**Ready-to-fly GPS quadcopter with hand-held transmitter**

**Who and why**
- For hobby pilots who want a camera drone that holds its position outdoors, and that they can repair and extend themselves.
- Sold as one set. Price matters: lower middle of the market.

**Aircraft**
- 500 mm class, measured diagonally between motors.
- With propellers fitted, fits a car boot space of 700 × 700 × 130 mm.
- No more than 1.2 kg with its battery, without a camera.
- Carries a 150 g camera at the front, with a clear view ahead for an ordinary lens.
- About ten minutes of mixed flying on one charge.
- Each motor's mounting stands 15 N of lift.
- The pilot can tell front from back in the air.
- Flown in dry weather, 0 to 35 °C, from short grass or paving.

**Transmitter**
- Six channels and two sticks, held in both hands, within 180 × 200 × 100 mm.
- Runs on ordinary AA cells.
- 2.4 GHz, at most 100 mW.

**Must fit**
- 11.1 V lithium-polymer packs with an XT60 plug.
- Camera mounts with ball dampers: seven 6.5 mm keyholes, three across the front at 24.5 mm pitch and two more down each side at 15 mm pitch.
- Other makers' autopilot boards: 3 mm holes on a 45 mm square.

**Service**
- Propeller, motor or arm replaced at home with hand tools and no soldering.

**Making it**
- 2,000 sets a year.
- We are a small assembler of hobby aircraft. Everything is put together by hand at benches, and any tooling must pay for itself at this volume.

The designer's answer:

**How much lift, and from what discs**

At the brief's limits the aircraft weighs 1.2 kg plus 0.15 kg of camera, so it hovers on 13.2 N. I want at least twice that for climbing and gusts. A 500 mm diagonal puts neighbouring motors about 350 mm apart, which leaves a choice of propeller.

Ideal hover power is inversely proportional to disc diameter. An 8 inch propeller needs 25% more than a 10 inch one, and that comes straight off the flying time. A 12 inch disc has a radius of 152 mm, but the front motors stand only 151 mm from the camera deck's corners, so it would sweep over the deck. Ten inches (254 mm) leaves 24 mm there and 96 mm between discs.

At 7,300 rpm I expect 8.1 N a rotor, 32.4 N in all: 2.4 times the heaviest hover. The ideal power for 8.1 N through this disc is 65 W. At 63% efficiency the shaft delivers 103 W, or 0.135 N m. A 1,000 rpm/V motor gives 0.0095 N m per ampere, so 14.6 A covers it with a little for friction. At 11.1 V that is 162 W, over the stator's 150 W: its maker has to allow such bursts, or the controllers must hold each motor to 13.5 A. The speed controllers' transistors are rated 30 A or more. No gearing is needed; the propeller sits on the rotor.

**Where the pack goes**

Hover takes about 9 A and mixed flight 12 A. Using 80% of 2.6 Ah gives 2.08 / 12 = 0.17 h, so I take a 2,600 mAh pack, 43 × 76 × 28 mm. At 25C it can supply 65 A.

Hanging it under the frame is the easy way to reach it. But pack, pad and strap need 30 mm, and the belly is 17 mm above the floor. Raising everything far enough for 5 mm of ground clearance brings the top to 134 mm, over the limit. So the pack lies between two decks 36 mm apart, slid in from the tail against a stop. The autopilot sits ahead of it and the receiver in the nose.

Two decks also suit the arms. 15 N at 170 mm from the root is 2.55 N m. A single 1.6 mm plate, 30 mm wide at the root, would see 2,550 / 12.8 = 200 MPa and flex badly. Between two decks the same moment becomes 2,550 / 36 = 71 N in the plane of each plate, which a thin plate carries easily.

Both decks are FR4, routed at the circuit board shop with no tooling. The lower one keeps its copper and is also the power distribution: plus on one face, minus on the other. That saves eight heavy leads from the battery to the arm roots. All pads are on the upper face, so the belly needs no bare copper.

**One arm for four corners**

An aluminium tube arm needs root clamps, a motor plate and a leg, all assembled by hand. At 8,000 arms a year one mould should pay, and one PA6-GF30 piece does all of it: a tab and two posts at the root, a truss beam, the motor pad and the foot. The front arms lie 60° off the centre line and the rear ones 45.5°, but the arm is the same. Moulded red for the front and white for the rear, it shows the pilot which way the nose points.

The beam is 11 mm deep with two side walls and a spine, each 2.2 mm. Where the plain truss begins, 142 mm from the motor, the stress is 15 × 142 / 133 = 16 MPa, low for this material, which bears about 100 MPa when moist. Everything draws up or down except the foot's windows, which take one slide. Brass inserts carry the M2.5 screws, since the arm will be taken off again.

**The rotor**

The motor base is turned aluminium with a bearing at each end of its tube. Bell cap, propeller seat and M6 stud are one turned piece, so no adapter can slip or run out of true. Lift pulls the shaft up through a clip and washer against the lower bearing, which bears on a shoulder in the base. A spring washer adds about 6 N, so the pressed shaft has to hold 21 N. Studs are right-handed on the anticlockwise rotors and left-handed on the others, so drag tightens every nut. Stators, magnets and bearings are bought.

**Keeping the sensors quiet**

The autopilot weighs about 40 g and stands on four silicone balls of 0.4 N/mm. √(1,600 / 0.04) / 2π gives 32 Hz, against roughly 70 Hz from the rotors in hover.

The compass dislikes the battery leads, which turn at the tail end of the pack, about 33 mm from it in plan. At 55 A, a pair 4 mm apart makes about 26 µT at 41 mm, where a puck stuck to the top deck would have its compass. The earth's field is about 50 µT. On a short mast the distance is 74 mm and the disturbance 8 µT. Flats on the mast and two unlike pegs under the puck keep its heading.

**Wiring**

From the XT60 the current passes the power module and a fuse to the lower deck, then through leads between each arm's posts to a controller taped under the arm. Three 3.5 mm bullets join it to the motor. The autopilot limits the total to 55 A, below the plug's 60 A, which trims full thrust by about 4%. In flight the module stands on edge in its own strap, and the mated plug lies under the battery's strap.

**The transmitter**

Two bought gimbals, 49 mm square and 92 mm apart, set the width and leave a strip between them for the board's upper part. A rod aerial would stand well above the 200 mm limit, so a flat 34 mm dipole is stuck inside a low hump. The shells are moulded ABS, 2 mm thick. Two large moulds are a heavy charge on 2,000 sets, but the bosses, wells and cell bay would otherwise be hand work. Four AA cells sit behind a sliding door.

**Order of work**

Motors and controllers go on the arms first, then arms, spacers and battery stop on the lower deck. Autopilot and receiver follow while the top is open. The top deck closes the frame with its mast already fitted, then come the puck, propellers and battery. Servo plugs stay within reach through a window in the top deck.

**Check against the brief**

- Class and size: met. 498 mm diagonal; 610 × 604 × 116 mm with propellers.
- Mass: met on an estimate of 1.01 kg, or 1.06 kg with the larger pack that the flying time needs; to be weighed.
- Camera: 150 g carried. The balance point moves from about 15 mm behind the rotors' centre to a few millimetres ahead. From a lens at the deck's front edge the view between the discs is 69° wide, and from the middle of the mount 60°: met for lenses up to 60°, while a wider one may see blades.
- Ten minutes: not shown yet. Without the camera it is 10.4 on paper, but from an estimated 12 A, which has to be measured in flight. With the camera, power rises by (1.16 / 1.01)^1.5 = 1.23 and the time falls to about 8.5 minutes: missed. It needs a 3,300 mAh pack, about 50 g heavier: 2.64 / (12 × (1.21 / 1.01)^1.5) = 0.17 h, with nothing to spare, so the time has to be proved in flight. That pack is longer and leaves its plugs too little room to come out ahead of the tail's spacers, so the leads' way, their distance from the compass and the balance point have to be worked out again.
- 15 N a motor: the arm meets it. The decks at the tail's first windows are in doubt from about 8 N, but only if the frame is held behind them. In flight they carry just the tail, mast, puck and the larger pack's end, about 0.15 kg some 45 mm behind. With 15 N at each motor that pulls with 0.15 × 60 / 1.06 = 8.5 N, and the two decks keep 30 mm of width between them: 8.5 × 45 / 12.8 = 30 MPa, low for FR4. To be tested with the frame held where the pack lies.
- Front from back: met by the arms' colours.
- Weather and ground: dry use only, as nothing is sealed. Temperature to be tested. The lowest points under the belly, the aerials' clips, stand 12 mm up; short grass is to be tested. The power module sheds about 3 W at 42 A and can't do so for long, so full throttle is for bursts. The autopilot sees to that by lowering its 55 A limit after a burst to what the module can carry steadily; a heat test has to give both figures. Below 42 A the rotors lift less than 32.4 × (42 / 58)^(2/3) = 26 N, so even twice the heaviest hover is for bursts.
- Transmitter: 156 × 179 × 83 mm on AA cells, met. Four stick axes and two of the four toggles make the six channels. Radio power is set at 100 mW, but the dipole's gain of about 1.6 makes that count as about 160 mW in its strongest direction, so it has to come down to about 60 mW and be tested; the radio's lines lie on the board's back, over an unbroken ground plane in its front copper.
- Pack, camera and autopilot patterns: the last two met. Of XT60 packs only the 76 mm one is shown to fit; longer ones wait for the layout that the 3,300 mAh pack needs. The cable ties at the waist go through the top deck's crescents, as in the autopilot square's own holes they would block two of the four. The pack has no protection board; the autopilot watches its voltage.
- Repair: met without soldering. A propeller takes one nut, and a motor four screws, three bullets and new cable ties. An arm takes six screws and slides out between the decks, once its motor is off, its ties are cut and its controller is peeled away.
- Damping: rocking of the autopilot may reach about 52 Hz, which leaves no isolation in that direction. Balls of half the stiffness would bring it to 52 / √2 = 37 Hz; they have to be found and tested.
- Position hold: not shown. At full throttle 8 µT against a level field of about 20 µT can turn the compass by over 20°, so the autopilot has to correct it by the current it reads, and prove it outdoors.
- Price and tooling: not costed. The set and the tools for its eleven moulded parts have to be, at 2,000 sets a year, before release.

I haven't yet put the larger pack into the model that follows. It holds up the release, because the decks are cut to suit it. So does the power module's heat test, for safety.

design.py (build123d, millimetres) builds the pieces and their assembly, and ends with product, the parts list, where each made piece names the folder of its shop programs. Its other words: bodies: what moves as one, the first standing still; joins: how the copies of a body hold; joints: a tree, each at 0 in the pose drawn; stops: copies that meet at the end of a range; cables: drawn only; order: each copy with the way it comes from, and how far; show: about six seconds of the product at work; yearly: how many are made in a year; spec: the ratings, loads, sizes and flows of such a product; drives: what moves each axis; tools: tool points with their payload; balances: it walks, flies, swims or balances. Part 1 of 3:

FILE: design.py
"""500 mm GPS quadcopter with its six-channel transmitter. The nose, with the red arms, points to -y."""
import functools
import math

from build123d import *


ON_FLOOR = (Align.CENTER, Align.CENTER, Align.MIN)
HANGING = (Align.CENTER, Align.CENTER, Align.MAX)
SIDES = (1, -1)
SHUT_OFF = 3  # the lean of a moulded notch's edges, where cavity and core shut on each other

# Decks
PLATE = 1.6
DECK = 19  # upper face of the bottom plate
DECK_GAP = 36
ROOF = DECK + DECK_GAP  # lower face of the top plate
TOP = ROOF + PLATE
FRONT_ROOT, REAR_ROOT = (29, -90.5, -30), (56.5, 55.5, 44.5)  # x, y and heading of the arm roots on the +x side

# Arm: x runs from the outer root screws to the motor, z is the height above the floor
ARM = 170
ARM_STEP, ROOT_HALF = 5, 14.9
WAIST_X, WAIST_HALF = 88, 11.5
PAD_R, PAD_TOP, PAD_T = 19, 54.6, 3
PAD_SLOT_R, PAD_SLOT_W, PAD_RECESS = 14.2, 3.8, 0.7  # four slots round the motor, and a blind one under its lead
BEAM_BOTTOM, BEAM_EDGE_R = 45.6, 3.5
RAMP = (141, 151)  # the beam's underside rises to the pad
ARM_WALL, ARM_LEDGE, ARM_DRAFT = 2.2, 4.5, 0.7
TRUSS_START, FIRST_NODE, NODE_PITCH, NODES = 17.5, 27.3, 23.6, 6
SPINE, BRACE, CELL_R = 2.2, 1.7, 0.6
TAB_END, TAB_HALF, TAB_T = -23.5, 11.3, 4.6
TAB_WINDOW = (-9.5, 11.5, 10)  # centre, length, width
TOP_SCREWS = [(0, 11.3), (0, -11.3), (-19.5, 8), (-19.5, -8)]
POST_SCREWS = [(0, 10.8), (0, -10.8)]
POST_BACK, POST_FRONT, POST_INNER, CHEEK_INNER, FLARE_END = -3.8, 3.7, 7.2, 11.4, 28
INSERT_D, INSERT_L = 3.5, 4  # the hole for an M2.5 heat-set insert, and its core; the 4 mm knurl that melts into the wall is left off
FOOT_T, SOLE_T, WINDOW_DRAFT = 4.4, 3.2, 3  # the foot's thickness at the pad and at the floor
FOOT = [(150, 52), (186.5, 52), (172, 0), (158, 0)]
FOOT_WINDOWS = [[(155, 52.4), (181.6, 52.4), (177, 36), (158.6, 29.5)], [(159.6, 23.5), (174.6, 28.5), (168.8, 7), (162, 7)]]
MOTOR_SCREWS = [(9.5, 45), (8, 135), (9.5, 225), (8, 315)]  # radius and angle: the 16 x 19 mm M3 cross of 22xx motors

# Propeller, 10 x 4.5 inch: radius, y and z of the leading edge, y and z of the trailing edge, thickness
BLADE = [(0, 3, 3.5, -3, 3.5, 4), (10, 6.6, 5.5, -2.8, 1.4, 3.6), (20, 9.2, 5.9, -2.9, -0.3, 3.1), (30, 10.5, 5.9, -5.2, -1.8, 2.8), (40, 11.5, 5.9, -9, -2.7, 2.5),
         (50, 12.2, 5.8, -11.7, -2.8, 2.3), (60, 12.6, 5.6, -12.7, -2.1, 2.2), (70, 12.7, 5.4, -12.8, -1.2, 2), (80, 12.4, 5.2, -12.2, -0.4, 1.9), (90, 11.7, 5, -11.2, 0.4, 1.8),
         (100, 10.6, 4.7, -9.8, 1, 1.6), (110, 9, 4.4, -8, 1.6, 1.5), (119, 7.1, 4.1, -6.2, 2.1, 1.3), (127, 4.3, 3.8, -4.5, 2.5, 1.2)]
BLADE_EDGE, BLADE_CAMBER = 0.7, 0.035
HUB_D, HUB_H, HUB_BORE = 13, 7, 6.1  # the bore is drilled after moulding, for the M6 stud

# Plates
ARM_SCREW_HOLE, SPACER_HOLE = 2.7, 3.2
TOP_WAIST, BOTTOM_WAIST = (31, -35), (37.5, -27)
TAIL_HALF, TAIL_END, EAR_R = 24.3, 171.5, 4.2
TAIL_SPACERS = [(s * 26.8, y) for y in (124.5, 167.3) for s in SIDES]
NOSE_SPACERS = [(s * 15, -66) for s in SIDES]
SPACER_D, SPACER_THREAD = 5, 8
NOSE_HALF, NOSE_END, KEYHOLE_D, KEYHOLE_X, KEYHOLE_Y, KEYHOLE_PITCH = 29, -143.5, 6.5, 24.5, -138.5, 15
BOARD_SQUARE, BOARD_CROSS = 22.5, 32  # 3 mm holes for 45 mm autopilot boards, square or diagonal; the edge ties take two of the diagonal's, so that way needs them moved
WINDOW, WINDOW_Y, TAIL_WINDOW_YS = (25, 14.5, 2.5), 45, (98, 115.8)
TAIL_SLOT_X, STRAP_SLOT_W = 19.3, 3.6
ESC_PADS = [(-12, -4.2), (-12, 4.2)]  # plus and minus behind each arm's root
BATTERY_PADS, BATTERY_PAD = [(8, -28), (8, -46)], (10, 7)  # plus and minus, on the upper face only and under the autopilot's shelf
ACCESSORY_PADS = [(-15.5, -101.5), (-15.5, -105.5)]  # plus and minus, with room for their fuse clear of the arm's minus vias
MAIN_D, LEAD_TIE = 3.5, (29, -38)  # the 14 AWG leads are tied to the deck ahead of their pads
AERIAL_ROOT, AERIAL_HEADINGS, AERIAL_STAY = (39.5, -67.5), (-12, -153), 66
TIE_SPANS = (4.6, 9.6)

# Motor: z from the arm's pad
MOTOR_D, BASE_T, BASE_FOOT_D = 28, 4, 24.5
SEAT_D, TUBE_D, TUBE_TOP, TUBE_BORE = 11.6, 9.96, 18.7, 6.8
BASE_VENT = (7.4, 11.2, 20)  # inner and outer radius, half angle
LEAD_SLOT, LEAD_SLEEVE, PHASE_D = (7.3, 2.8), (11.5, 21), 2.2
BEARING_BORE, BEARING_D, BEARING_W, BEARING_SEAT = 3.175, 8, 4, 7.99
STATOR_D, STATOR_BORE, STATOR_Z, STATOR_H, TEETH = 22, 10, 6, 12, 12
RING_Z, RING_H, RING_BORE = 4.6, 14.4, 26
MAGNETS, MAGNET_T, MAGNET_ARC, MAGNET_H = 14, 1.65, 20, 12
CAP_Z = RING_Z + RING_H
SPIGOT_D, SPIGOT_H, CAP_RECESS_D = 25.96, 1.2, 23.6  # bonded into the ring
COMB_H, COMB_GAP = 1.5, 4.6  # teeth on the spigot space the magnets
CAP_FLOOR, CAP_RIM, CAP_CONE, CAP_H = 1.4, 2, (7, 4.6), 9.7  # heights over the ring's upper edge
CAP_VENTS, CAP_VENT = 5, (6.6, 11.5, 25)
COLLAR_D, STUD_D, STUD_H, STUD_PLAIN = 12, 6, 14, 5  # the propeller's seat and its M6 stud are one with the cap
SHAFT_D, SHAFT_PRESS, SHAFT_DEPTH, SHAFT_LEAD = 3.17, 3.145, 7, 0.8  # pressed home to the floor of the cap's blind bore, cut by an undersize 1/8 in reamer
SHAFT_DRILL, SHAFT_STEP = 2.95, 0.4  # the bore's unreamed end takes the shaft's lead
SHAFT_ENDS = (-2.8, CAP_Z + CAP_FLOOR + SHAFT_DEPTH)
CLIP_GROOVE, CLIP_T = 2.3, 0.6  # DIN 6799 2.3
WASHER_D, WASHER_BORE, WASHER_T = 4.6, 3.2, 1
PRELOAD_D, PRELOAD_BORE, PRELOAD_T = 8, 3.3, 0.12  # a curved spring washer under the cap takes up 0.3 either way, and keeps the clip loaded with about 6 N
PRELOAD_GAP = CAP_Z + CAP_FLOOR - TUBE_TOP - WASHER_T
NUT_AF, NUT_HEX_H, NUT_H, NUT_THREAD, NUT_DRILL = 12, 4.5, 14.5, 8.6, 10.2
PROPELLER_Z = CAP_Z + CAP_H

# Speed controller: z from the board's logic side
ESC_X, ESC_BOARD, ESC_SLEEVE = 62, (44, 24), (-29, 23)
ESC_UNDER, FET_H, THERMAL_T, SPREADER_T, SLEEVE_T, TAPE_T = 2.2, 1, 0.5, 1.5, 0.4, 1
PHASE_ROWS, FET_COLUMNS = (7.4, 0, -7.4), (3.5, 10.6)
SPREADER, SPREADER_X, SPREADER_R = (17, 21), 6.8, 1.5
ESC_POWER_PADS, ESC_SIGNAL_PADS, ESC_PHASE_X = [(-19, 8.4), (-19, -8.4)], [(-20, -4.6), (-20, -2.4)], 19.2
ESC_CAPACITOR_PADS = [(-20.4, 2.5), (-20.4, -2.5)]
BULLET_D, BULLET_SPAN = 4.4, (95.5, 124.5)
BULLET_Z = BEAM_BOTTOM - BULLET_D / 2
BULLETS = [(-BULLET_D / 2, BULLET_Z), (0, BULLET_Z - BULLET_D * math.sin(math.pi / 3)), (BULLET_D / 2, BULLET_Z)]
TIED_NODES, TIE_W, TIE_T = (3, 4), 2.5, 0.9

# Autopilot, on its damped shelf
PILOT_Y, PILOT_CASE, PILOT_BOARD, CASE_WALL = -25, (45, 71), (40.5, 66.5), 1.5
CASE_BLEND_R = CASE_WALL / 2  # inside corners; the outside has one wall more
PILOT_SCREWS = [(sx * 16.8, sy * 29.8) for sx in SIDES for sy in SIDES]
PILOT_BOARD_Z, TRAY_H, LID_H = 4.6, 6.2, 6.8
HEADER_Y, PIN_PITCH, HEADER_H, PLUG_H, PLUG_KEY = -WINDOW_Y - PILOT_Y, 2.54, 2.5, 13, 0.8  # the servo plugs are reached through the top plate's front window
COLUMNS = [(k - 3.5) * PIN_PITCH for k in range(8)]  # outputs 1 to 7, then the receiver's input
OUTPUTS = ("front right", "rear left", "front left", "rear right")  # the motors on outputs 1 to 4
POWER_PORT, GPS_PORT, USB_PORT, PORT_NOTCH = (1, -14), (-1, 5), (-1, -14), (6, 11.5, 4.5)  # side and y of the sockets, which face the frame's open sides
PILOT_LAMPS, LAMP_WINDOW, BUZZER = [(-18.3, 17), (-18.3, 22)], (7, 3, 1.5), (14, 10)  # the armed and fix lamps show to the side and through the top plate's crescent
DAMPERS = [(sx * 19, PILOT_Y + sy * 27) for sx in SIDES for sy in SIDES]
DAMPER_HOLE, DAMPER_GAP, PILOT_PAD_T = 6, 6, 2
DAMPER_BALL, DAMPER_ROUND, DAMPER_WALL, DAMPER_BORE = 12, 2.5, 0.7, 4  # a hollow ball, soft enough to keep the rotors' shaking from the light autopilot
SHELF_Z = DECK + DAMPER_GAP
PILOT_Z = SHELF_Z + PLATE + PILOT_PAD_T

# Battery, receiver and power module
STOP_LEG, STOP_T, STOP_W, STOP_GAP, STOP_HOLES = 15, 2, 24, 4, [(s * 7, 9) for s in SIDES]  # a foam-faced angle stops the pack short of the damped autopilot
STOP_Y = PILOT_Y + PILOT_CASE[1] / 2 + STOP_GAP + STOP_T
STOP_SCREWS = [(x, STOP_Y - y) for x, y in STOP_HOLES]
BATTERY, STRAP_W, STRAP_T = (43, 76, 28), 16, 1.2  # a short pack, ahead of the tail's windows, its leads at the tail end
BATTERY_Y = STOP_Y + TAPE_T + BATTERY[1] / 2
XT60_W, XT60_T, BALANCE_PLUG = 15.6, 8.2, (7.5, 12.3, 4.1)
RECEIVER, RECEIVER_Y = (23, 35, 12), -89
MODULE_BOARD, MODULE_ROOM = (30, 21), (-3.2, 5.4)
MODULE_PADS = [(sx * 12, sy * 7.5) for sx in SIDES for sy in SIDES]  # battery plus and minus, then frame plus and minus
MODULE_AT = Location((74, -57, SLEEVE_T - MODULE_ROOM[0]), (0, 0, -36))
PLUG_AT = Location((111, -116, XT60_T / 2), (0, 0, -58))
# For flight the module stands on edge in a strap of its own, 5.5 clear of the autopilot, and the mated XT60 lies against the pack under the battery's strap
MODULE_SEAT, MODULE_STRAP_W, MODULE_STRAP_EDGE = (28, -2), 10, 42.2
ON_EDGE = dict(x_dir=(0, 1, 0), z_dir=(1, 0, 0))
PLUG_MATED = Plane(((BATTERY[0] + XT60_T) / 2, BATTERY_Y - 8, DECK + XT60_W / 2), **ON_EDGE).location

# Satellite puck on its mast
MAST_Y, PUCK_Z = 133, 101
MAST_D, MAST_FLAT = 5, (0.5, 5)  # both grub screws bear on flats in one line, which keep the compass's heading
SOCKET_D, SOCKET_T, SOCKET_BOSS_D, SOCKET_H, SOCKET_PITCH_R, SOCKET_GRUB_Z = 22, 3.5, 11, 13, 8.2, 9
MAST_LENGTH = PUCK_Z - TAPE_T - TOP - 2 * SOCKET_T
PUCK_PEGS, PEG_PLAY = [(SOCKET_PITCH_R, 3), (-SOCKET_PITCH_R, 2.5)], 0.15  # place and diameter of two unlike holes in the socket, for the puck's pegs
PATCH, PATCH_FEED = (25, 25, 4), (0, 1.7)  # stuck to the board, its feed pin soldered from below
PUCK_D, PUCK_BASE_H, PUCK_H, PUCK_FLAT_D, PUCK_WALL = 57, 9, 15, 34, 1.6
PUCK_COUNTERBORE, PUCK_NOTCH, PUCK_LEAD_D = 4.7, (4.6, 7, 1.2), 2.6
PUCK_LAMP, LAMP_NOTCH = (23.3, 73), [(25.9, 1.2), (30, 4.5)]  # the fix lamp's radius and angle, and the notch in the rim through which it shows
PUCK_ARROW = [(0, -25.3), (2.5, -21.5), (1.1, -21.5), (1.1, -18)]
PUCK_BOARD_D, PUCK_BOARD_Z, PUCK_SCREW_R, PUCK_SCREW_ANGLES, PUCK_SCREW_SEAT = 51, 5, 20.5, (30, 150, 270), 3.4

# Transmitter: x across its face, y up the face, z out of it
TX_LEAN, TX_YAW, TX_FOOT_TIP = 20, 2, (113.5, -43.5)
TX_HALF, TX_BOTTOM, TX_CORNER, TX_SHOULDER, TX_CROWN = 76, 9, (76, 148), (63.5, 154.5), 166
TX_PARTING, TX_BACK, TX_WALL, TX_EDGE_R = -20, -40, 2, 5
TX_FOOT_X, TX_FOOT_W, TX_TOE, TX_HEEL, TX_BLEND_R = 55, 13, -7, -66, 1
TX_CORNER_R, TROUGH_R = 0.9, 0.6  # in the corners where the shells' walls meet, and in the narrow trough round the cell bay
HUMP = (32, 21, 179)  # half widths at its root and crest, height of the crest
HUMP_FACE, HUMP_CORNER_R, HUMP_EDGE_R = ((166, -11), (179, -18.5)), 3, 1.5
SHOULDER_Z, GRIP_Z, KEYPAD_Z, STRIP_Z = -7, -2, -4, 1
KEYPAD, KEYPAD_Y, KEYS = (79, 38), 33, (-31, -16.5, -5.5, 5.5, 16.5, 31)
STICK_X, STICK_Y, WELL_D, WELL_FLOOR_D, WELL_Z = 46, 101, 53, 47, -6
WELL_BAY = (25, 28)  # radius and half angle of the hollow in each well's inner wall
TRIM_LEDGE = [(46.5, 56.5), (56, 66.5), (22.5, 65.3), (19.5, 60)]
GRIP_DIMPLES, DIMPLE, DIMPLE_DEPTH = [(67, 25 + 15 * k) for k in range(3)], (30, 9), 0.5
GIMBAL_Z, PIVOT_Z, GIMBAL_SCREW, STICK_SWING = -8, -13, 21, 28
STICK_D, STICK_H, STICK_Z, STICK_THREAD, STICK_NECK = 7.5, 17, 13, 7, (6.1, 10, 12)
CROWN_CUTS, CROWN_DEPTH = 5, 0.8  # V-grooves across the stick's end leave ten teeth
FACE_TOGGLE, TOGGLE_HOLE, TOGGLE_PIVOT, TOGGLE_THROW = (53, 144.5), 6.2, 5.8, 12
TOGGLE_WASHER = (10.5, 6.1, 0, 0.5)  # the corner toggles' washers stand on the wall, not in a recess
TRIM_PIVOT, TRIM_SWING, TRIM_PROUD = 3, 5, 2.5
TRIMS = [(37, 61.5, 0), (-37, 61.5, 0), (13.8, 81, 90), (-13.8, 81, 90)]
POWER_Y, POWER_TRAVEL, EYE_Y, LAMPS = 68, 3, 86, [(8.5, 143), (-8.5, 143)]
LAMP_HOLE, PIPE_HEAD_D = 2.4, 2.8
PIPE_D, PIPE_L, PIPE_RIBS = 2.3, 12.7, (2.6, 0.4, 2.5)  # a light pipe brings each lamp up from the board; size over the four ribs that its hole crushes, their width and length
EYE_SLOT, EYE_CLEAR, EYE_BAR = (10.5, 4.6), 4, (3.6, 2.8)  # a bridge over the slot takes the neck strap's hook; its bar's width and thickness
FILM_T = 0.5
TAIL_Y, TAIL_SLOT, KEYPAD_SOCKET_Y = KEYPAD_Y + KEYPAD[1] / 2 - 5, (10, 2), 31  # the keypad's tail passes shell and board to a socket on the board's back
DIPOLE = (34, 6, 0.4)  # the aerial, stuck inside the hump's face
CELL_SOCKET, RADIO, RADIO_COAX = (22, 50), (-25, 38), (-29.5, 44)  # on the board's back; behind the radio's lines the front copper is an unbroken ground plane
TX_BOARD_Z, TX_BOARD_SCREWS = -14.6, [(38, 22), (-38, 22), (24, 63), (-24, 63), (0, 128)]
TX_SCREWS, TX_COUNTERBORE = [(s * x, y) for x, y in ((62, 42), (25, 147)) for s in SIDES], 6.2
BAY, BAY_Y, BAY_FLOOR, BAY_RIM, CELL_PITCH = (59, 64), 57, -31, -47, 15.2
BAY_PLAY, DOOR, DOOR_SLIDE, DOOR_PLAY = 0.3, (80, 74), 4, 0.2  # the door slides up the back on four hooks and clicks
HOOKS, HOOK_W, HOOK_POST, HOOK_TOE, HOOK_T = [(sx * 35, sy * 22) for sx in SIDES for sy in SIDES], 3, 2.2, 3.5, 1.6
FINGER_W, FINGER_L, BARB = 8, 18, 0.7  # its 45 degree barb drops into the bay, and lets go at about 8 N
HANDLE_X, HANDLE_Y, HANDLE_Z, HANDLE_TOP, HANDLE_D, HANDLE_R, HANDLE_SEAT, HANDLE_THREAD = 43, 145, -52, 177, 4, 8, -37, 4.7


def polar(radius, angle):
    return radius * math.cos(math.radians(angle)), radius * math.sin(math.radians(angle))


def both_sides(half):
    """A closed outline from its +x half."""
    return half + [(-x, y) for x, y in reversed(half) if x]


def rounded(points, radius):
    with BuildSketch() as outline:
        with BuildLine():
            Polyline(*points, close=True)
        make_face()
        if radius:
            fillet(outline.vertices(), radius)
    face = outline.sketch.face()
    return face if face.normal_at().Z > 0 else -face


def level(z):
    return Plane.XY.offset(z)


def edges_at(body, z):
    """The edges that lie level at that height."""
    return body.edges().filter_by(lambda edge: all(abs((edge @ share).Z - z) < 0.01 for share in (0, 0.5, 1)))


def beam_outline(inset=0.0):
    """The waisted beam and its round motor pad in plan."""
    flare = ((ARM - WAIST_X) ** 2 + WAIST_HALF**2 - PAD_R**2) / (2 * (PAD_R - WAIST_HALF))
    joint = Vector(ARM, 0) + Vector(WAIST_X - ARM, WAIST_HALF + flare).normalized() * (PAD_R - inset)
    with BuildSketch() as outline:
        with BuildLine():
            for s in SIDES:
                TangentArc((WAIST_X, s * (WAIST_HALF - inset)), (POST_BACK, s * (ROOT_HALF - inset)), tangent=(-1, 0))
                TangentArc((WAIST_X, s * (WAIST_HALF - inset)), (joint.X, s * joint.Y), tangent=(1, 0))
            ThreePointArc(joint, (ARM + PAD_R - inset, 0), (joint.X, -joint.Y))
            Line((POST_BACK, ROOT_HALF - inset), (POST_BACK, inset - ROOT_HALF))
        make_face()
    return outline.sketch.face()


def under_pad(lift=0.0):
    """Side view of what lies under the ramp and the motor pad."""
    low, high = BEAM_BOTTOM + lift, PAD_TOP - PAD_T + lift
    return Plane.XZ * rounded([(RAMP[0], low), (RAMP[1], high), (ARM + 25, high), (ARM + 25, 30), (RAMP[0], 30)], 0)


def truss_cells():
    """The triangles between spine, braces and side walls."""
    inner = beam_outline(ARM_WALL)
    reach = lambda x: (inner & Edge.make_line((x, 0), (x, 30))).bounding_box().max.Y + 0.6
    with BuildSketch() as cells:
        add(inner)
        with Locations((TRUSS_START, 0)):
            Rectangle(40, 40, align=(Align.MAX, Align.CENTER), mode=Mode.SUBTRACT)
        with Locations((ARM, 0)):
            Circle(PAD_R + 1, mode=Mode.SUBTRACT)
        Rectangle(2 * ARM, SPINE, mode=Mode.SUBTRACT)
        for node in (FIRST_NODE + k * NODE_PITCH for k in range(NODES)):
            for x in [x for x in (node - NODE_PITCH / 2, node + NODE_PITCH / 2) if x < ARM - PAD_R]:
                for s in SIDES:
                    with Locations(Location((node, 0), math.degrees(math.atan2(s * reach(x), x - node)))):
                        Rectangle(math.hypot(x - node, reach(x)), BRACE, align=(Align.MIN, Align.CENTER), mode=Mode.SUBTRACT)
    return [Face(cell.outer_wire().offset_2d(-CELL_R, Kind.INTERSECTION).offset_2d(CELL_R)) for cell in cells.faces() if cell.area > 15]


@functools.cache
def arm_pockets():
    """All that is cored into the arm from above."""
    with BuildPart() as ledge:
        extrude(level(BEAM_BOTTOM) * beam_outline(), amount=ARM_WALL)
        extrude(level(BEAM_BOTTOM) * beam_outline(ARM_LEDGE), amount=ARM_WALL, mode=Mode.SUBTRACT)
        extrude(under_pad(PAD_T), amount=25, both=True)
    with BuildPart() as pockets:
        for cell in truss_cells():
            extrude(level(TOP) * cell, amount=TOP - BEAM_BOTTOM, dir=(0, 0, -1), taper=ARM_DRAFT)
        add(ledge.part, mode=Mode.SUBTRACT)
        with BuildSketch(level(PAD_TOP)):
            with Locations((ARM, 0)):
                Circle(PAD_R - ARM_WALL)
            with Locations((ARM - PAD_R - 1, 0)):
                RectangleRounded(10, 8.4, 1)  # way for the motor's lead
        extrude(amount=TOP - PAD_TOP)
        with BuildSketch(level(PAD_TOP)):
            with Locations((ARM, 0)):
                Circle(4)
                with Locations(*[polar(*spot) for spot in MOTOR_SCREWS]):
                    Circle(1.6)
                with Locations((0, 8.2), (0, -8.2)):
                    Circle(2.2)
            for angle in (62, 112, -62, -112):
                SlotArc(Edge.make_circle(PAD_SLOT_R, Plane((ARM, 0, 0)), angle - 11, angle + 11), PAD_SLOT_W)
        extrude(amount=-PAD_T)
        with BuildSketch(level(PAD_TOP)):
            SlotArc(Edge.make_circle(PAD_SLOT_R, Plane((ARM, 0, 0)), 152, 208), PAD_SLOT_W)
        extrude(amount=-PAD_RECESS)
        with BuildSketch(level(ROOF)):
            with Locations((TAB_WINDOW[0], 0)):
                RectangleRounded(*TAB_WINDOW[1:], 1.5)
        extrude(amount=-TAB_T, taper=1)
        with Locations(*[(x, y, ROOF) for x, y in TOP_SCREWS[2:]]):
            Cylinder(INSERT_D / 2, TAB_T, align=HANGING)
        with Locations(*[(x, y, ROOF) for x, y in TOP_SCREWS[:2]]):
            Cylinder(INSERT_D / 2, INSERT_L + 1.5, align=HANGING)
            Cone(1.2, 1.4, 17, align=HANGING)
    return pockets.part


def foot_wedge():
    """All that lies between the foot's two drafted faces."""
    with BuildPart() as wedge:
        with BuildSketch(Plane.YZ):
            Polygon((-SOLE_T / 2, 0), (SOLE_T / 2, 0), (FOOT_T / 2, PAD_TOP), (-FOOT_T / 2, PAD_TOP), align=None)
        extrude(amount=ARM + PAD_R)
    return wedge.part


def foot_windows():
    """What the mould's slide takes out of the foot, drafted from its +y face."""
    with BuildPart() as windows:
        for corners in FOOT_WINDOWS:
            window = rounded(corners, 0)
            window = window.fillet_2d(1.6, [v for v in window.vertices() if v.Y < PAD_TOP - PAD_T - 1])
            extrude(Plane.XZ.offset(-FOOT_T / 2) * window, amount=FOOT_T, dir=(0, -1, 0), taper=WINDOW_DRAFT)
    return windows.part


@functools.cache
def make_arm():
    tab = rounded([(POST_BACK + 1, ROOT_HALF - 0.5), (TAB_END, TAB_HALF), (TAB_END, -TAB_HALF), (POST_BACK + 1, 0.5 - ROOT_HALF)], 0)
    tab = tab.fillet_2d(3.5, tab.vertices().group_by(Axis.X)[0])
    with BuildPart() as posts:
        extrude(level(TOP) * beam_outline(), amount=TOP - DECK, dir=(0, 0, -1), taper=ARM_DRAFT)
        with BuildSketch(Plane.XZ):
            with BuildLine():
                flare = RadiusArc((POST_FRONT + 0.1, DECK + 7), (FLARE_END, BEAM_BOTTOM + BEAM_EDGE_R), 27)
                Polyline(flare @ 1, (FLARE_END, TOP - 4), (-10, TOP - 4), (-10, DECK), (POST_FRONT - 0.1, DECK), flare @ 0)
            make_face()
        extrude(amount=20, both=True, mode=Mode.INTERSECT)
        with BuildSketch(level(DECK)):
            with Locations((POST_FRONT - 0.5, 0)):
                Rectangle(40, 2 * CHEEK_INNER, align=(Align.MIN, Align.CENTER))
            Rectangle(20, 2 * POST_INNER)
        extrude(amount=TOP - DECK, taper=ARM_DRAFT, mode=Mode.SUBTRACT)
    with BuildPart() as foot:
        side = rounded(FOOT, 0)
        extrude(Plane.XZ * side.fillet_2d(2.5, side.vertices().group_by(Axis.Y)[0]), amount=FOOT_T / 2, both=True)
        add(foot_wedge(), mode=Mode.INTERSECT)
        add(foot_windows(), mode=Mode.SUBTRACT)
    with BuildPart() as arm:
        extrude(level(TOP) * beam_outline(), amount=TOP - BEAM_BOTTOM, dir=(0, 0, -1), taper=ARM_DRAFT)
        fillet([e for e in arm.edges().group_by(Axis.Z)[0] if e.center().X > ARM_STEP], BEAM_EDGE_R)
        extrude(under_pad(), amount=25, both=True, mode=Mode.SUBTRACT)
        with BuildSketch(level(BEAM_BOTTOM)):
            Rectangle(20, 2 * POST_INNER - 0.6)
        extrude(amount=ROOF - TAB_T - BEAM_BOTTOM, taper=1, mode=Mode.SUBTRACT)
        with BuildSketch(level(BEAM_BOTTOM)):
            with Locations((ARM_STEP + 1.5, 0)):
                RectangleRounded(TRUSS_START - ARM_WALL - ARM_STEP - 1.5, 2 * CHEEK_INNER - 2, 1, align=(Align.MIN, Align.CENTER))
        extrude(amount=TOP - 3 - BEAM_BOTTOM, taper=1, mode=Mode.SUBTRACT)
        extrude(level(ROOF) * tab, amount=TAB_T, dir=(0, 0, -1), taper=ARM_DRAFT)
        add([posts.part, foot.part])
        with Locations((ARM_STEP, 0, ROOF)):
            Box(40, 40, 5, align=(Align.MAX, Align.CENTER, Align.MIN), mode=Mode.SUBTRACT)
        add(arm_pockets(), mode=Mode.SUBTRACT)
        with Locations(*[(x, y, DECK) for x, y in POST_SCREWS]):
            Cylinder(INSERT_D / 2, INSERT_L + 1.5, align=ON_FLOOR, mode=Mode.SUBTRACT)
            Cone(1.4, 1.2, 17, align=ON_FLOOR, mode=Mode.SUBTRACT)
    return arm.part


def camber_line(row, share):
    """A point of the blade's mean line, from the leading edge (0) to the trailing edge (1)."""
    r, y_lead, z_lead, y_trail, z_trail, _ = row
    arch = 4 * share * (1 - share) * BLADE_CAMBER * (y_lead - y_trail) * min(r / 30, 1)
    return Vector(r, y_lead + (y_trail - y_lead) * share, z_lead + (z_trail - z_lead) * share + arch)


def blade_section(row):
    fullness = {0: 0, 0.1: 0.55, 0.3: 1, 0.55: 0.87, 0.8: 0.45, 1: 0}
    back, face = ([camber_line(row, share) + Vector(0, 0, s * (BLADE_EDGE + (row[5] - BLADE_EDGE) * full) / 2) for share, full in fullness.items()] for s in SIDES)
    curve = lambda points: Edge.make_spline(points, parameters=list(fullness))
    return Face(Wire([curve(back), Edge.make_line(back[-1], face[-1]), curve(face), Edge.make_line(face[0], back[0])]))


@functools.cache
def make_propeller_ccw():
    with BuildPart() as blade:
        loft([blade_section(row) for row in BLADE])
        Cylinder(HUB_D / 2 - 1.5, 30, mode=Mode.SUBTRACT)
    with BuildPart() as propeller:
        with BuildSketch(Plane.XZ):
            Polygon((HUB_BORE / 2, 0), (HUB_D / 2 - 0.06, 0), (HUB_D / 2, HUB_H / 2), (HUB_D / 2 - 0.06, HUB_H), (HUB_BORE / 2, HUB_H), align=None)
        revolve(axis=Axis.Z)
        with PolarLocations(0, 2):
            add(blade.part)
    return propeller.part


def make_propeller_cw():
    with BuildPart() as propeller:
        add(mirror(make_propeller_ccw(), Plane.XZ, mode=Mode.PRIVATE))
    return propeller.part


def on_arm(root, x, y):
    """Where a point of the arm on the +x side lies in plan."""
    spot = (Location(root[:2], root[2]) * Pos(x, y)).position
    return spot.X, spot.Y


SEATS = [Location((s * x, y), heading if s > 0 else 180 - heading) for x, y, heading in (FRONT_ROOT, REAR_ROOT) for s in SIDES]


def deck_outline(nose, waist):
    """A plate's outline: its nose, the waist's arc, the facets at the white arms, and the tail with its ears."""
    shoulder = on_arm(REAR_ROOT, ARM_STEP - 0.2, ROOT_HALF + 0.6)
    hip = on_arm(REAR_ROOT, ARM_STEP - 0.2, -ROOT_HALF)
    with BuildSketch() as deck:
        with BuildLine():
            for s in SIDES:
                flip = lambda *points: [(s * x, y) for x, y in points]
                Polyline(*flip((0, nose[0][1]), *nose))
                ThreePointArc(*flip(nose[-1], waist, hip))
                Polyline(*flip(hip, shoulder, (TAIL_HALF, shoulder[1]), (TAIL_HALF, TAIL_END), (0, TAIL_END)))
        make_face()
        with Locations(*TAIL_SPACERS):
            Circle(EAR_R)
        with Locations((0, TAIL_END - EAR_R / 2)):
            Rectangle(2 * TAIL_SPACERS[-2][0], EAR_R)
        fillet([v for v in deck.vertices() if abs(v.X) > 1 and v.Y < TAIL_END - 0.1], 1.8)
        with Locations(*TAIL_SPACERS, *NOSE_SPACERS):
            Circle(SPACER_HOLE / 2, mode=Mode.SUBTRACT)
        with Locations((BOARD_CROSS, 0), (-BOARD_CROSS, 0)):
            Circle(1.5, mode=Mode.SUBTRACT)
    return deck.sketch


def make_top_plate():
    nose = [on_arm(FRONT_ROOT, ARM_STEP - 0.2, y) for y in (-ROOT_HALF, ROOT_HALF)]
    with BuildPart() as plate:
        with BuildSketch():
            add(deck_outline(nose, TOP_WAIST))
            with Locations(*SEATS):
                with Locations(*TOP_SCREWS):
                    Circle(ARM_SCREW_HOLE / 2, mode=Mode.SUBTRACT)
                with Locations((TAB_WINDOW[0] + 1, 0)):
                    RectangleRounded(12.5, 12, 1.5, mode=Mode.SUBTRACT)
            with GridLocations(2 * BOARD_SQUARE, 2 * BOARD_SQUARE, 2, 2):
                Circle(1.5, mode=Mode.SUBTRACT)
            with GridLocations(1, 2 * BOARD_CROSS, 1, 2):
                Circle(1.5, mode=Mode.SUBTRACT)
            with GridLocations(1, 2 * WINDOW_Y, 1, 2):
                RectangleRounded(*WINDOW, mode=Mode.SUBTRACT)
            SlotOverall(42, 4, rotation=90, mode=Mode.SUBTRACT)
            with BuildSketch(mode=Mode.PRIVATE) as crescent:
                with BuildLine():
                    bow = ThreePointArc((16, -24), (27, 0), (16, 24))
                    Line(bow @ 1, bow @ 0)
                make_face()
                fillet(crescent.vertices(), 1.5)
            with PolarLocations(0, 2):
                add(crescent.sketch, mode=Mode.SUBTRACT)
            with Locations((11, -99), (-11, -99)):
                SlotOverall(8, 3.2, mode=Mode.SUBTRACT)
            with Locations((0, 95.5), (0, 113), (0, 157)):
                RectangleRounded(25, 13.5, 3, mode=Mode.SUBTRACT)
            with Locations(*[(s * 18.3, y) for s in SIDES for y in (105, 145)]):
                SlotOverall(33, 4.4, rotation=90, mode=Mode.SUBTRACT)
            with Locations((0, MAST_Y)):
                with PolarLocations(SOCKET_PITCH_R, 4, 45):
                    Circle(SPACER_HOLE / 2, mode=Mode.SUBTRACT)
        extrude(amount=PLATE)
    return plate.part


def make_bottom_plate():
    """Camera deck, battery tray and power distribution board in one."""
    nose = [(NOSE_HALF, NOSE_END), (NOSE_HALF, on_arm(FRONT_ROOT, ARM_STEP, -8.6)[1]), on_arm(FRONT_ROOT, ARM_STEP, 24.5)]
    keyholes = [(x, KEYHOLE_Y, -90) for x in (-KEYHOLE_X, 0, KEYHOLE_X)]
    keyholes += [(s * KEYHOLE_X, KEYHOLE_Y + k * KEYHOLE_PITCH, 90 - s * 90) for s in SIDES for k in (1, 2)]
    with BuildPart() as plate:
        with BuildSketch():
            add(deck_outline(nose, BOTTOM_WAIST))
            with Locations(*SEATS):
                with Locations(*POST_SCREWS):
                    Circle(ARM_SCREW_HOLE / 2, mode=Mode.SUBTRACT)
            with Locations(*[Location((x, y), way) for x, y, way in keyholes]):
                Circle(KEYHOLE_D / 2, mode=Mode.SUBTRACT)
                Rectangle(8, 2, align=(Align.MIN, Align.CENTER), mode=Mode.SUBTRACT)
            for k in (1, 2):
                with Locations((0, KEYHOLE_Y + (k - 0.5) * KEYHOLE_PITCH)):
                    SlotOverall(26, 3.5, mode=Mode.SUBTRACT)
                with Locations((0, KEYHOLE_Y + k * KEYHOLE_PITCH)):
                    Circle(2.5, mode=Mode.SUBTRACT)
            with Locations(*DAMPERS):
                Circle(DAMPER_HOLE / 2, mode=Mode.SUBTRACT)
            with Locations(AERIAL_ROOT, (-AERIAL_ROOT[0], AERIAL_ROOT[1])):
                Circle(1.5, mode=Mode.SUBTRACT)
            with Locations(*STOP_SCREWS, *[(LEAD_TIE[0], LEAD_TIE[1] + s * (MAIN_D + TIE_T / 2)) for s in SIDES]):
                Circle(SPACER_HOLE / 2, mode=Mode.SUBTRACT)
            with Locations((0, 52), *[(0, y) for y in TAIL_WINDOW_YS]):
                RectangleRounded(*WINDOW, mode=Mode.SUBTRACT)
            with Locations((-(BATTERY[0] + STRAP_SLOT_W) / 2, BATTERY_Y), ((BATTERY[0] + STRAP_SLOT_W) / 2 + XT60_T, BATTERY_Y)):
                SlotOverall(STRAP_W + 5, STRAP_SLOT_W, rotation=90, mode=Mode.SUBTRACT)
            with Locations((MODULE_SEAT[0] - 1, MODULE_SEAT[1])):
                SlotOverall(MODULE_STRAP_W + 3, 2, rotation=90, mode=Mode.SUBTRACT)
            with Locations(*[(s * TAIL_SLOT_X, y) for s in SIDES for y in (105, 145)]):
                SlotOverall(34, STRAP_SLOT_W, rotation=90, mode=Mode.SUBTRACT)
            with Locations((9, 145), (-9, 145)):
                SlotOverall(32, STRAP_SLOT_W, rotation=90, mode=Mode.SUBTRACT)
            with Locations((0, 131)):
                Circle(1.5, mode=Mode.SUBTRACT)
        extrude(amount=PLATE)
    return plate.part


def make_battery_stop():
    """Cut from a 15 x 15 x 2 angle; its heel lies along x."""
    with BuildPart() as stop:
        with BuildSketch(Plane.YZ):
            Polygon((0, 0), (STOP_LEG, 0), (STOP_LEG, STOP_T), (STOP_T, STOP_T), (STOP_T, STOP_LEG), (0, STOP_LEG), align=None)
        extrude(amount=STOP_W / 2, both=True)
        with Locations(*STOP_HOLES):
            Cylinder(SPACER_HOLE / 2, STOP_T, align=ON_FLOOR, mode=Mode.SUBTRACT)
    return stop.part


def turned(profile, mode=Mode.ADD):
    """Revolves a half section, given as radius and height, into the part being built."""
    return revolve(Plane.XZ * rounded(profile, 0), Axis.Z, mode=mode)


def make_spacer():
    with BuildPart() as spacer:
        Cylinder(SPACER_D / 2, DECK_GAP, align=ON_FLOOR)
        chamfer(spacer.edges().filter_by(GeomType.CIRCLE), 0.3)
        for end in (Plane.XY, Plane((0, 0, DECK_GAP), z_dir=(0, 0, -1))):
            with Locations(end):
                Cylinder(1.5, SPACER_THREAD, align=ON_FLOOR, mode=Mode.SUBTRACT)
                Cylinder(1.25, SPACER_THREAD + 2, align=ON_FLOOR, mode=Mode.SUBTRACT)
    return spacer.part


def sector(inner, outer, half_angle, corner=0.0):
    """A piece of a ring, about +x."""
    with BuildSketch() as piece:
        with BuildLine():
            arcs = [CenterArc((0, 0), r, -half_angle, 2 * half_angle) for r in (inner, outer)]
            for end in (0, 1):
                Line(arcs[0] @ end, arcs[1] @ end)
        make_face()
        if corner:
            fillet(piece.vertices(), corner)
    return piece.sketch


def make_motor_base():
    seat, bore, tube = BEARING_SEAT / 2, TUBE_BORE / 2, TUBE_D / 2
    with BuildPart() as base:
        turned([(seat + 0.3, 0), (BASE_FOOT_D / 2, 0), (MOTOR_D / 2, BASE_T - 1.6), (MOTOR_D / 2, BASE_T), (SEAT_D / 2, BASE_T), (SEAT_D / 2, STATOR_Z), (tube, STATOR_Z),
                (tube, TUBE_TOP - 0.3), (tube - 0.3, TUBE_TOP), (seat + 0.3, TUBE_TOP), (seat, TUBE_TOP - 0.3), (seat, TUBE_TOP - BEARING_W), (bore, TUBE_TOP - BEARING_W), (bore, BEARING_W), (seat, BEARING_W), (seat, 0.3)])
        with BuildSketch():
            with PolarLocations(0, 4):
                add(sector(*BASE_VENT, 1.3))
            with Locations(*[polar(*spot) for spot in MOTOR_SCREWS]):
                Circle(1.5)
        extrude(amount=BASE_T, mode=Mode.SUBTRACT)
        with BuildSketch():
            with Locations((-MOTOR_D / 2, 0)):
                RectangleRounded(10, LEAD_SLOT[0], 1.3)
        extrude(amount=LEAD_SLOT[1], mode=Mode.SUBTRACT)
    return base.part


def make_bell_cap():
    """Both hands have this shape; the M6 thread differs."""
    hole, floor, comb = SHAFT_PRESS / 2, CAP_FLOOR + SHAFT_DEPTH, -SPIGOT_H - COMB_H
    stud, top = STUD_D / 2, CAP_H + STUD_H
    with BuildPart() as cap:
        turned([(0, floor), (SHAFT_DRILL / 2, floor), (SHAFT_DRILL / 2, floor - SHAFT_STEP), (hole, floor - SHAFT_STEP),
                (hole, CAP_FLOOR), (CAP_RECESS_D / 2, CAP_FLOOR), (CAP_RECESS_D / 2, comb), (SPIGOT_D / 2 - 0.3, comb), (SPIGOT_D / 2, comb + 0.3), (SPIGOT_D / 2, 0),
                (MOTOR_D / 2, 0), (MOTOR_D / 2, CAP_RIM), CAP_CONE, (COLLAR_D / 2, CAP_CONE[1]), (COLLAR_D / 2, CAP_H), (stud, CAP_H), (stud, top - 0.7), (stud - 0.7, top), (0, top)])
        with BuildSketch(level(CAP_FLOOR)):
            with PolarLocations(0, CAP_VENTS):
                add(sector(*CAP_VENT, 1.3))
        extrude(amount=CAP_CONE[1] - CAP_FLOOR, mode=Mode.SUBTRACT)
        with BuildSketch(level(comb)):
            with PolarLocations(CAP_RECESS_D / 2, MAGNETS):
                Rectangle(4, COMB_GAP)
        extrude(amount=COMB_H, mode=Mode.SUBTRACT)
    return cap.part


def make_flux_ring():
    with BuildPart() as ring:
        Cylinder(MOTOR_D / 2, RING_H, align=ON_FLOOR)
        Cylinder(RING_BORE / 2, RING_H, align=ON_FLOOR, mode=Mode.SUBTRACT)
    return ring.part


def make_motor_shaft():
    low, high = SHAFT_ENDS
    with BuildPart() as shaft:
        with Locations((0, 0, low)):
            Cylinder(SHAFT_D / 2, high - low, align=ON_FLOOR)
        chamfer(shaft.edges().sort_by(Axis.Z)[0], 0.3)
        turned([(SHAFT_D / 2, high - SHAFT_LEAD), (SHAFT_D / 2, high), (SHAFT_D / 2 - 0.3, high)], Mode.SUBTRACT)
        with BuildSketch(level(-WASHER_T)):
            Circle(SHAFT_D)
            Circle(CLIP_GROOVE / 2, mode=Mode.SUBTRACT)
        extrude(amount=-CLIP_T - 0.05, mode=Mode.SUBTRACT)
    return shaft.part


def make_thrust_washer():
    with BuildPart() as washer:
        Cylinder(WASHER_D / 2, WASHER_T, align=ON_FLOOR)
        Cylinder(WASHER_BORE / 2, WASHER_T, align=ON_FLOOR, mode=Mode.SUBTRACT)
    return washer.part


NUT_NOSE = [(NUT_AF / 2 - 0.3, NUT_HEX_H), (4.6, 9.4), (1.6, 13.7), (0, NUT_H)]  # the bullet's flank through three points, and its tip


def make_propeller_nut():
    """Both hands have this shape; the M6 thread differs."""
    with BuildPart() as nut:
        with BuildSketch():
            RegularPolygon(NUT_AF / 2, 6, major_radius=False)
        extrude(amount=NUT_HEX_H)
        with BuildSketch(Plane.XZ):
            with BuildLine():
                ThreePointArc(*NUT_NOSE[:3])
                TangentArc(NUT_NOSE[3], NUT_NOSE[2], tangent=(1, 0))
                Polyline(NUT_NOSE[3], (0, NUT_HEX_H), NUT_NOSE[0])
            make_face()
        revolve(axis=Axis.Z)
        Cylinder(STUD_D / 2, NUT_THREAD, align=ON_FLOOR, mode=Mode.SUBTRACT)
        Cylinder(2.5, NUT_DRILL, align=ON_FLOOR, mode=Mode.SUBTRACT)
    return nut.part


def slab_part(length, width, thickness, corner=0.0, holes=(), hole_d=2.4):
    with BuildPart() as slab:
        with BuildSketch():
            RectangleRounded(length, width, corner) if corner else Rectangle(length, width)
            if holes:
                with Locations(*holes):
                    Circle(hole_d / 2, mode=Mode.SUBTRACT)
        extrude(amount=thickness)
    return slab.part


def make_esc_board():
    return slab_part(*ESC_BOARD, PLATE, 1)


def make_heat_spreader():
    return slab_part(*SPREADER, SPREADER_T, SPREADER_R)


def make_module_board():
    return slab_part(*MODULE_BOARD, PLATE, 1)


def make_pilot_board():
    return slab_part(*PILOT_BOARD, PLATE, 3, PILOT_SCREWS)


def make_shelf():
    with BuildPart() as shelf:
        with BuildSketch() as outline:
            Rectangle(32, 50)
            with Locations(*[(x, y - PILOT_Y) for x, y in DAMPERS]):
                Circle(5.5)
            fillet([v for v in outline.vertices() if abs(v.X) < 16.1 and abs(v.Y) < 25.1], 4)
            with Locations(*[(x, y - PILOT_Y) for x, y in DAMPERS]):
                Circle(DAMPER_HOLE / 2, mode=Mode.SUBTRACT)
        extrude(amount=PLATE)
    return shelf.part


def boss(d, z0, z1, draft=0.6):
    """A drafted post from its free end at z0 to its root at z1, at the current locations."""
    radii = d / 2, d / 2 + abs(z1 - z0) * math.tan(math.radians(draft))
    return Solid.make_cone(*radii, abs(z1 - z0), Plane((0, 0, z0), z_dir=(0, 0, z1 - z0)))


def make_pilot_tray():
    with BuildPart() as tray:
        with BuildSketch(level(TRAY_H)):
            RectangleRounded(*PILOT_CASE, 5)
        extrude(amount=-TRAY_H, taper=1)
        fillet(tray.edges().group_by(Axis.Z)[0], CASE_BLEND_R + CASE_WALL)
        with BuildSketch(level(TRAY_H)):
            RectangleRounded(*(side - 2 * CASE_WALL for side in PILOT_CASE), 5 - CASE_WALL)
        extrude(amount=CASE_WALL - TRAY_H, taper=1, mode=Mode.SUBTRACT)
        with Locations(*PILOT_SCREWS):
            add(boss(4.8, PILOT_BOARD_Z, 1))
        fillet(edges_at(tray, CASE_WALL), CASE_BLEND_R)
        with Locations(*[(x, y, PILOT_BOARD_Z) for x, y in PILOT_SCREWS]):
            Cylinder(0.85, PILOT_BOARD_Z, align=HANGING, mode=Mode.SUBTRACT)
    return tray.part


PORTS = [(side * PILOT_CASE[0] / 2, y) for side, y in (POWER_PORT, GPS_PORT, USB_PORT)]  # six-way PicoBlade, six-way JST GH and micro-USB


def port_notches():
    """A notch in the lid's rim for each socket."""
    depth, width, height = PORT_NOTCH
    with BuildPart() as notches:
        for port in PORTS:
            with BuildSketch():
                with Locations(port):
                    Rectangle(depth, width)
            extrude(amount=height, taper=SHUT_OFF)
    return notches.part


def lamp_windows():
    """Slots over the lid's edge, down to a sill."""
    length, width, sill = LAMP_WINDOW
    with BuildPart() as windows:
        with BuildSketch(level(sill)):
            with Locations(*[(x + width / 2, y) for x, y in PILOT_LAMPS]):
                RectangleRounded(length, width, 1, align=(Align.MAX, Align.CENTER))
        extrude(amount=LID_H - sill, taper=-SHUT_OFF)
    return windows.part


def make_pilot_lid():
    """z = 0 is its rim, level with the board's upper face."""
    edge, tooth = 1.5 * PIN_PITCH + 0.2, PLUG_KEY - 0.1
    with BuildPart() as lid:
        with BuildSketch():
            RectangleRounded(*PILOT_CASE, 5)
        extrude(amount=LID_H, taper=1)
        fillet(lid.edges().group_by(Axis.Z)[-1], CASE_BLEND_R + CASE_WALL)
        with BuildSketch():
            RectangleRounded(*(side - 2 * CASE_WALL for side in PILOT_CASE), 5 - CASE_WALL)
        extrude(amount=LID_H - CASE_WALL, taper=1, mode=Mode.SUBTRACT)
        with Locations(*PILOT_SCREWS):
            add(boss(5, 0, LID_H - 1))
        fillet(edges_at(lid, LID_H - CASE_WALL), CASE_BLEND_R)
        with Locations(*PILOT_SCREWS):
            add(boss(2.4, LID_H, 0), mode=Mode.SUBTRACT)
        with BuildSketch(level(LID_H)):
            with Locations((0, HEADER_Y)):
                Rectangle(len(COLUMNS) * PIN_PITCH + 0.4, 2 * edge)
                with Locations(*[(x + 1.2, 0) for x in COLUMNS]):
                    for s in SIDES:  # teeth in the plugs' chamfers, which a reversed plug strikes
                        add(rounded([(0, s * edge), (-tooth, s * edge), (0, s * (edge - tooth))], 0), mode=Mode.SUBTRACT)
            with Locations(BUZZER):
                Circle(1.25)
        extrude(amount=-CASE_WALL, mode=Mode.SUBTRACT)
        add(port_notches(), mode=Mode.SUBTRACT)
        add(lamp_windows(), mode=Mode.SUBTRACT)
    return lid.part

def make_mast_socket():
    """One holds the mast on the tail; another, upside down, carries the puck."""
    with BuildPart() as socket:
        turned([(0, 0), (SOCKET_D / 2, 0), (SOCKET_D / 2, SOCKET_T), (SOCKET_BOSS_D / 2, SOCKET_T), (SOCKET_BOSS_D / 2, SOCKET_H - 1), (SOCKET_BOSS_D / 2 - 1, SOCKET_H),
                (MAST_D / 2 + 0.05, SOCKET_H), (MAST_D / 2 + 0.05, SOCKET_T), (0, SOCKET_T)])
        with PolarLocations(SOCKET_PITCH_R, 4, 45):
            Cylinder(1.5, SOCKET_T, align=ON_FLOOR, mode=Mode.SUBTRACT)
        for x, d in PUCK_PEGS:
            with Locations((x, 0)):
                Cylinder(d / 2, SOCKET_T, align=ON_FLOOR, mode=Mode.SUBTRACT)
        with Locations(Plane((0, 0, SOCKET_GRUB_Z), z_dir=(1, 0, 0))):
            Cylinder(1.5, SOCKET_BOSS_D, align=ON_FLOOR, mode=Mode.SUBTRACT)
    return socket.part


MAST_FLAT_ZS = (SOCKET_GRUB_Z - SOCKET_T, MAST_LENGTH + SOCKET_T - SOCKET_GRUB_Z)


def make_mast():
    with BuildPart() as mast:
        Cylinder(MAST_D / 2, MAST_LENGTH, align=ON_FLOOR)
        with Locations(*[(MAST_D / 2, 0, z) for z in MAST_FLAT_ZS]):
            Box(2 * MAST_FLAT[0], MAST_D, MAST_FLAT[1], mode=Mode.SUBTRACT)
    return mast.part


PUCK_SCREWS = [polar(PUCK_SCREW_R, angle) for angle in PUCK_SCREW_ANGLES]


def puck_lead_way():
    with BuildPart() as notch:
        with BuildSketch(Plane.XZ):
            Polygon((-2, PUCK_BOARD_Z + PLATE), (2, PUCK_BOARD_Z + PLATE), (2.3, PUCK_BASE_H), (-2.3, PUCK_BASE_H), align=None)
        extrude(amount=-PUCK_D / 2)
    return notch.part


def lamp_notch(height):
    """Drafted from the parting of base and lid; a negative height goes down."""
    with BuildPart() as notch:
        with BuildSketch():
            with Locations(Rot(0, 0, PUCK_LAMP[1])):
                Polygon(*[(r, -half) for r, half in LAMP_NOTCH], *LAMP_NOTCH[::-1], align=None)
        extrude(amount=height, taper=-SHUT_OFF)
    return notch.part


def make_puck_base():
    r = PUCK_D / 2
    with BuildPart() as base:
        with BuildSketch(Plane.XZ) as section:
            Polygon((0, 0), (r - 0.8, 0), (r, PUCK_BASE_H), (r - PUCK_WALL, PUCK_BASE_H), (r - PUCK_WALL - 0.65, PUCK_WALL), (0, PUCK_WALL), align=None)
            fillet(section.vertices().group_by(Axis.Y)[0].sort_by(Axis.X)[-1], 2.4)
            fillet(section.vertices().filter_by(lambda v: abs(v.Y - PUCK_WALL) < 0.01).sort_by(Axis.X)[-1], 0.8)
        revolve(axis=Axis.Z)
        with Locations(*PUCK_SCREWS):
            add(boss(7.6, PUCK_BOARD_Z, 1))
            add(boss(PUCK_COUNTERBORE, PUCK_SCREW_SEAT, 0), mode=Mode.SUBTRACT)
            Cylinder(1.2, PUCK_BOARD_Z, align=ON_FLOOR, mode=Mode.SUBTRACT)
        add(puck_lead_way(), mode=Mode.SUBTRACT)
        with Locations((0, 0, PUCK_BASE_H)):
            add(lamp_notch(-PUCK_BASE_H), mode=Mode.SUBTRACT)
        for y, d in PUCK_PEGS:
            with Locations((0, y)):
                add(boss(d - PEG_PLAY, -TAPE_T - 2.5, 0))
    return base.part


def puck_dome(inset):
    r, flat, height = PUCK_D / 2 - 0.7 - inset, PUCK_FLAT_D / 2, PUCK_H - PUCK_BASE_H - inset
    with BuildPart() as dome:
        with BuildSketch(Plane.XZ) as section:
            with BuildLine():
                crown = TangentArc((flat - 6, height), (r - 0.2, height - 2.6 + inset / 4), tangent=(1, 0))
                Polyline(crown @ 1, (r, 0), (0, 0), (0, height), crown @ 0)
            make_face()
            fillet(section.vertices().sort_by(Axis.X)[-2], 2.4 - inset)
        revolve(axis=Axis.Z)
    return dome.part


def make_puck_lid():
    """z = 0 is its rim."""
    board_top, height = PUCK_BOARD_Z + PLATE - PUCK_BASE_H, PUCK_H - PUCK_BASE_H
    with BuildPart() as scallops:
        with PolarLocations(PUCK_D / 2 + 10, 4, 45):
            Cylinder(19, height, align=ON_FLOOR)
        with BuildSketch():
            Polygon(*both_sides(PUCK_ARROW), align=None)
        extrude(amount=height)
        with Locations((0, 0, -0.3)):
            add(puck_dome(0), mode=Mode.SUBTRACT)
        Cylinder(PUCK_D, 2.6, align=ON_FLOOR, mode=Mode.SUBTRACT)
    with BuildPart() as lid:
        add(puck_dome(0))
        add(puck_dome(PUCK_WALL), mode=Mode.SUBTRACT)
        add(scallops.part, mode=Mode.SUBTRACT)
        with Locations((0, 0, height - 0.5)):
            Cylinder(PUCK_FLAT_D / 2, 1, align=ON_FLOOR, mode=Mode.SUBTRACT)
        with Locations(*PUCK_SCREWS):
            add(boss(4.6, board_top, height - 2))
            with Locations((0, 0, board_top)):
                Cylinder(0.85, 5.6, align=ON_FLOOR, mode=Mode.SUBTRACT)
        with Locations((0, PUCK_D / 2, 0)):
            Box(*PUCK_NOTCH, align=ON_FLOOR, mode=Mode.SUBTRACT)  # way for the lead
        add(lamp_notch(height), mode=Mode.SUBTRACT)
    return lid.part


def make_puck_board():
    with BuildPart() as board:
        with BuildSketch():
            Circle(PUCK_BOARD_D / 2)
            with Locations(*PUCK_SCREWS):
                Circle(1.2, mode=Mode.SUBTRACT)
        extrude(amount=PLATE)
    return board.part


def tx_outline(inset=0.0):
    """The transmitter's outline at the parting of its shells."""
    with BuildSketch() as outline:
        with BuildLine():
            Polyline(*both_sides([(TX_HALF, TX_BOTTOM), TX_CORNER, TX_SHOULDER])[:3])
            ThreePointArc(TX_SHOULDER, (0, TX_CROWN), (-TX_SHOULDER[0], TX_SHOULDER[1]))
            Polyline(*both_sides([(TX_HALF, TX_BOTTOM), TX_CORNER, TX_SHOULDER])[3:], (TX_HALF, TX_BOTTOM))
        make_face()
        for y, radius in ((TX_BOTTOM, 18), (TX_CORNER[1], 5.6), (TX_SHOULDER[1], 15)):
            fillet(outline.vertices().filter_by(lambda v: abs(v.Y - y) < 0.01), radius)
    return grown(outline.sketch.face(), -inset)


def grown(face, amount):
    face = Face(face.outer_wire().offset_2d(amount)) if amount else face
    return face if face.normal_at().Z > 0 else -face


def hump_block(inset, height):
    """The aerial's hump, drafted from the parting; a negative height goes to the back."""
    root, crest, top = HUMP
    outline = rounded(both_sides([(root, 150), (root, 163), (crest + 6, top - 6), (crest + 1.5, top - 5), (crest, top)]), 0).outer_wire()
    with BuildPart() as hump:
        for z, shrink in ((0, inset), (height, inset + abs(height) * math.tan(math.radians(2)))):
            with BuildSketch(level(TX_PARTING + z)) as section:
                add(grown(Face(outline.offset_2d(-shrink, Kind.INTERSECTION) if shrink else outline), 0))
                fillet(section.vertices(), HUMP_CORNER_R - shrink + inset / 2)
        loft(ruled=True)
    return hump.part


def sole(z):
    """The y at which the floor passes, at depth z."""
    return (TX_TOE - z) * math.tan(math.radians(TX_LEAN))


HUMP_SLOPE = Plane((0, *((a + b) / 2 for a, b in zip(*HUMP_FACE))), x_dir=(1, 0, 0), z_dir=(0, HUMP_FACE[0][1] - HUMP_FACE[1][1], HUMP_FACE[1][0] - HUMP_FACE[0][0]))
CORNER_TILT = math.degrees(math.atan2(TX_SHOULDER[1] - TX_CORNER[1], TX_CORNER[0] - TX_SHOULDER[0]))
CORNER_TOGGLES = [Location((s * 69.1, 151.6, TX_PARTING), (0, 0, -s * CORNER_TILT)) * Rot(-90, 0, 0) for s in SIDES]
GIMBAL_SCREWS = [(s * STICK_X + sx * GIMBAL_SCREW, STICK_Y + sy * GIMBAL_SCREW) for s in SIDES for sx in SIDES for sy in SIDES]


def creases(shell, hollow=False):
    """The sharp edges of a shell's solid, other than at the parting: its ridges, or its hollow corners."""
    normals = {}
    for face in shell.faces():
        for edge in face.edges():
            normals.setdefault(edge, []).append(face.normal_at(edge @ 0.5))
    sharp = [(edge, *pair) for edge, pair in normals.items() if len(pair) == 2 and pair[0].get_angle(pair[1]) > 45 and abs((edge @ 0.5).Z - TX_PARTING) > 0.01]
    return ShapeList(edge for edge, one, other in sharp if shell.part.is_inside(edge @ 0.5 + (one - other) * 0.03) == hollow)


def sink(corners, floor, inset, slope):
    """Cuts a recess with sloping walls into the front of the part being built; with inset, the room that its wall needs."""
    reach = 3 - floor + inset
    shift = inset * math.tan(math.radians(45 - slope / 2))
    mouth = Face(rounded(corners, 0).outer_wire().offset_2d(shift + reach * math.tan(math.radians(slope)), Kind.INTERSECTION))
    extrude(level(3) * grown(mouth, 0), amount=reach, dir=(0, 0, -1), taper=slope, mode=Mode.SUBTRACT)


@functools.cache
def tx_front_body(inset):
    inside = inset == TX_WALL
    with BuildPart() as hump:
        add(hump_block(inset, 10 - inset))
        split(bisect_by=HUMP_SLOPE.offset(-inset), keep=Keep.BOTTOM)
        if inside or not inset:
            fillet(hump.faces().filter_by(lambda face: face.normal_at().Z > 0.5).edges(), TX_CORNER_R if inside else HUMP_EDGE_R)
    with BuildPart() as body:
        extrude(level(TX_PARTING) * tx_outline(inset), amount=-TX_PARTING - inset, taper=1)
        fillet(body.edges().group_by(Axis.Z)[-1], TX_EDGE_R - inset)
        sink(both_sides([(90, -5), (90, 68), (57, 65), (47, 54.5)]), GRIP_Z, inset, 30)
        if inside:
            fillet(creases(body), TX_CORNER_R)
        keypad_foot = 0 if inside else KEYPAD_Y - KEYPAD[1] / 2 - 1  # inside, the keypad's floor runs on into the bottom wall
        sink(both_sides([(KEYPAD[0] / 2 + 1.5, keypad_foot), (KEYPAD[0] / 2 + 1.5, KEYPAD_Y + KEYPAD[1] / 2 + 0.5)]), KEYPAD_Z, inset, 25)
        for s in SIDES:
            sink([(s * x, y) for x, y in ((36, 136.5), (90, 136.5), (90, 175), (22, 175))], SHOULDER_Z, inset, 25)
            with Locations((s * STICK_X, STICK_Y, WELL_Z - inset)):
                Cone(WELL_FLOOR_D / 2 + inset * 0.6, WELL_D / 2 + inset * 1.1, -WELL_Z + inset, align=ON_FLOOR, mode=Mode.SUBTRACT)
        if inside:
            fillet(creases(body), TX_CORNER_R)
        for s in SIDES:
            with BuildSketch(level(WELL_Z - inset)):
                with Locations(Location((s * STICK_X, STICK_Y), 90 + 90 * s)):
                    add(sector(WELL_FLOOR_D / 2 - 3, WELL_BAY[0] + inset, WELL_BAY[1] + 2.5 * inset))
            extrude(amount=-WELL_Z + inset, taper=-3, mode=Mode.SUBTRACT)
        if not inset:
            shoulders = body.faces().filter_by(lambda face: face.center().Y > STICK_Y + WELL_D / 2 and SHOULDER_Z - 0.1 < face.center().Z < SHOULDER_Z / 2 + 0.1 and face.normal_at().Z > 0.3)
            fillet(shoulders.edges(), TX_BLEND_R)
            fillet(body.edges().filter_by(GeomType.CIRCLE).filter_by(lambda edge: abs(edge.radius - WELL_D / 2) < 0.01), TX_BLEND_R)
        add(hump.part)
    return body.part
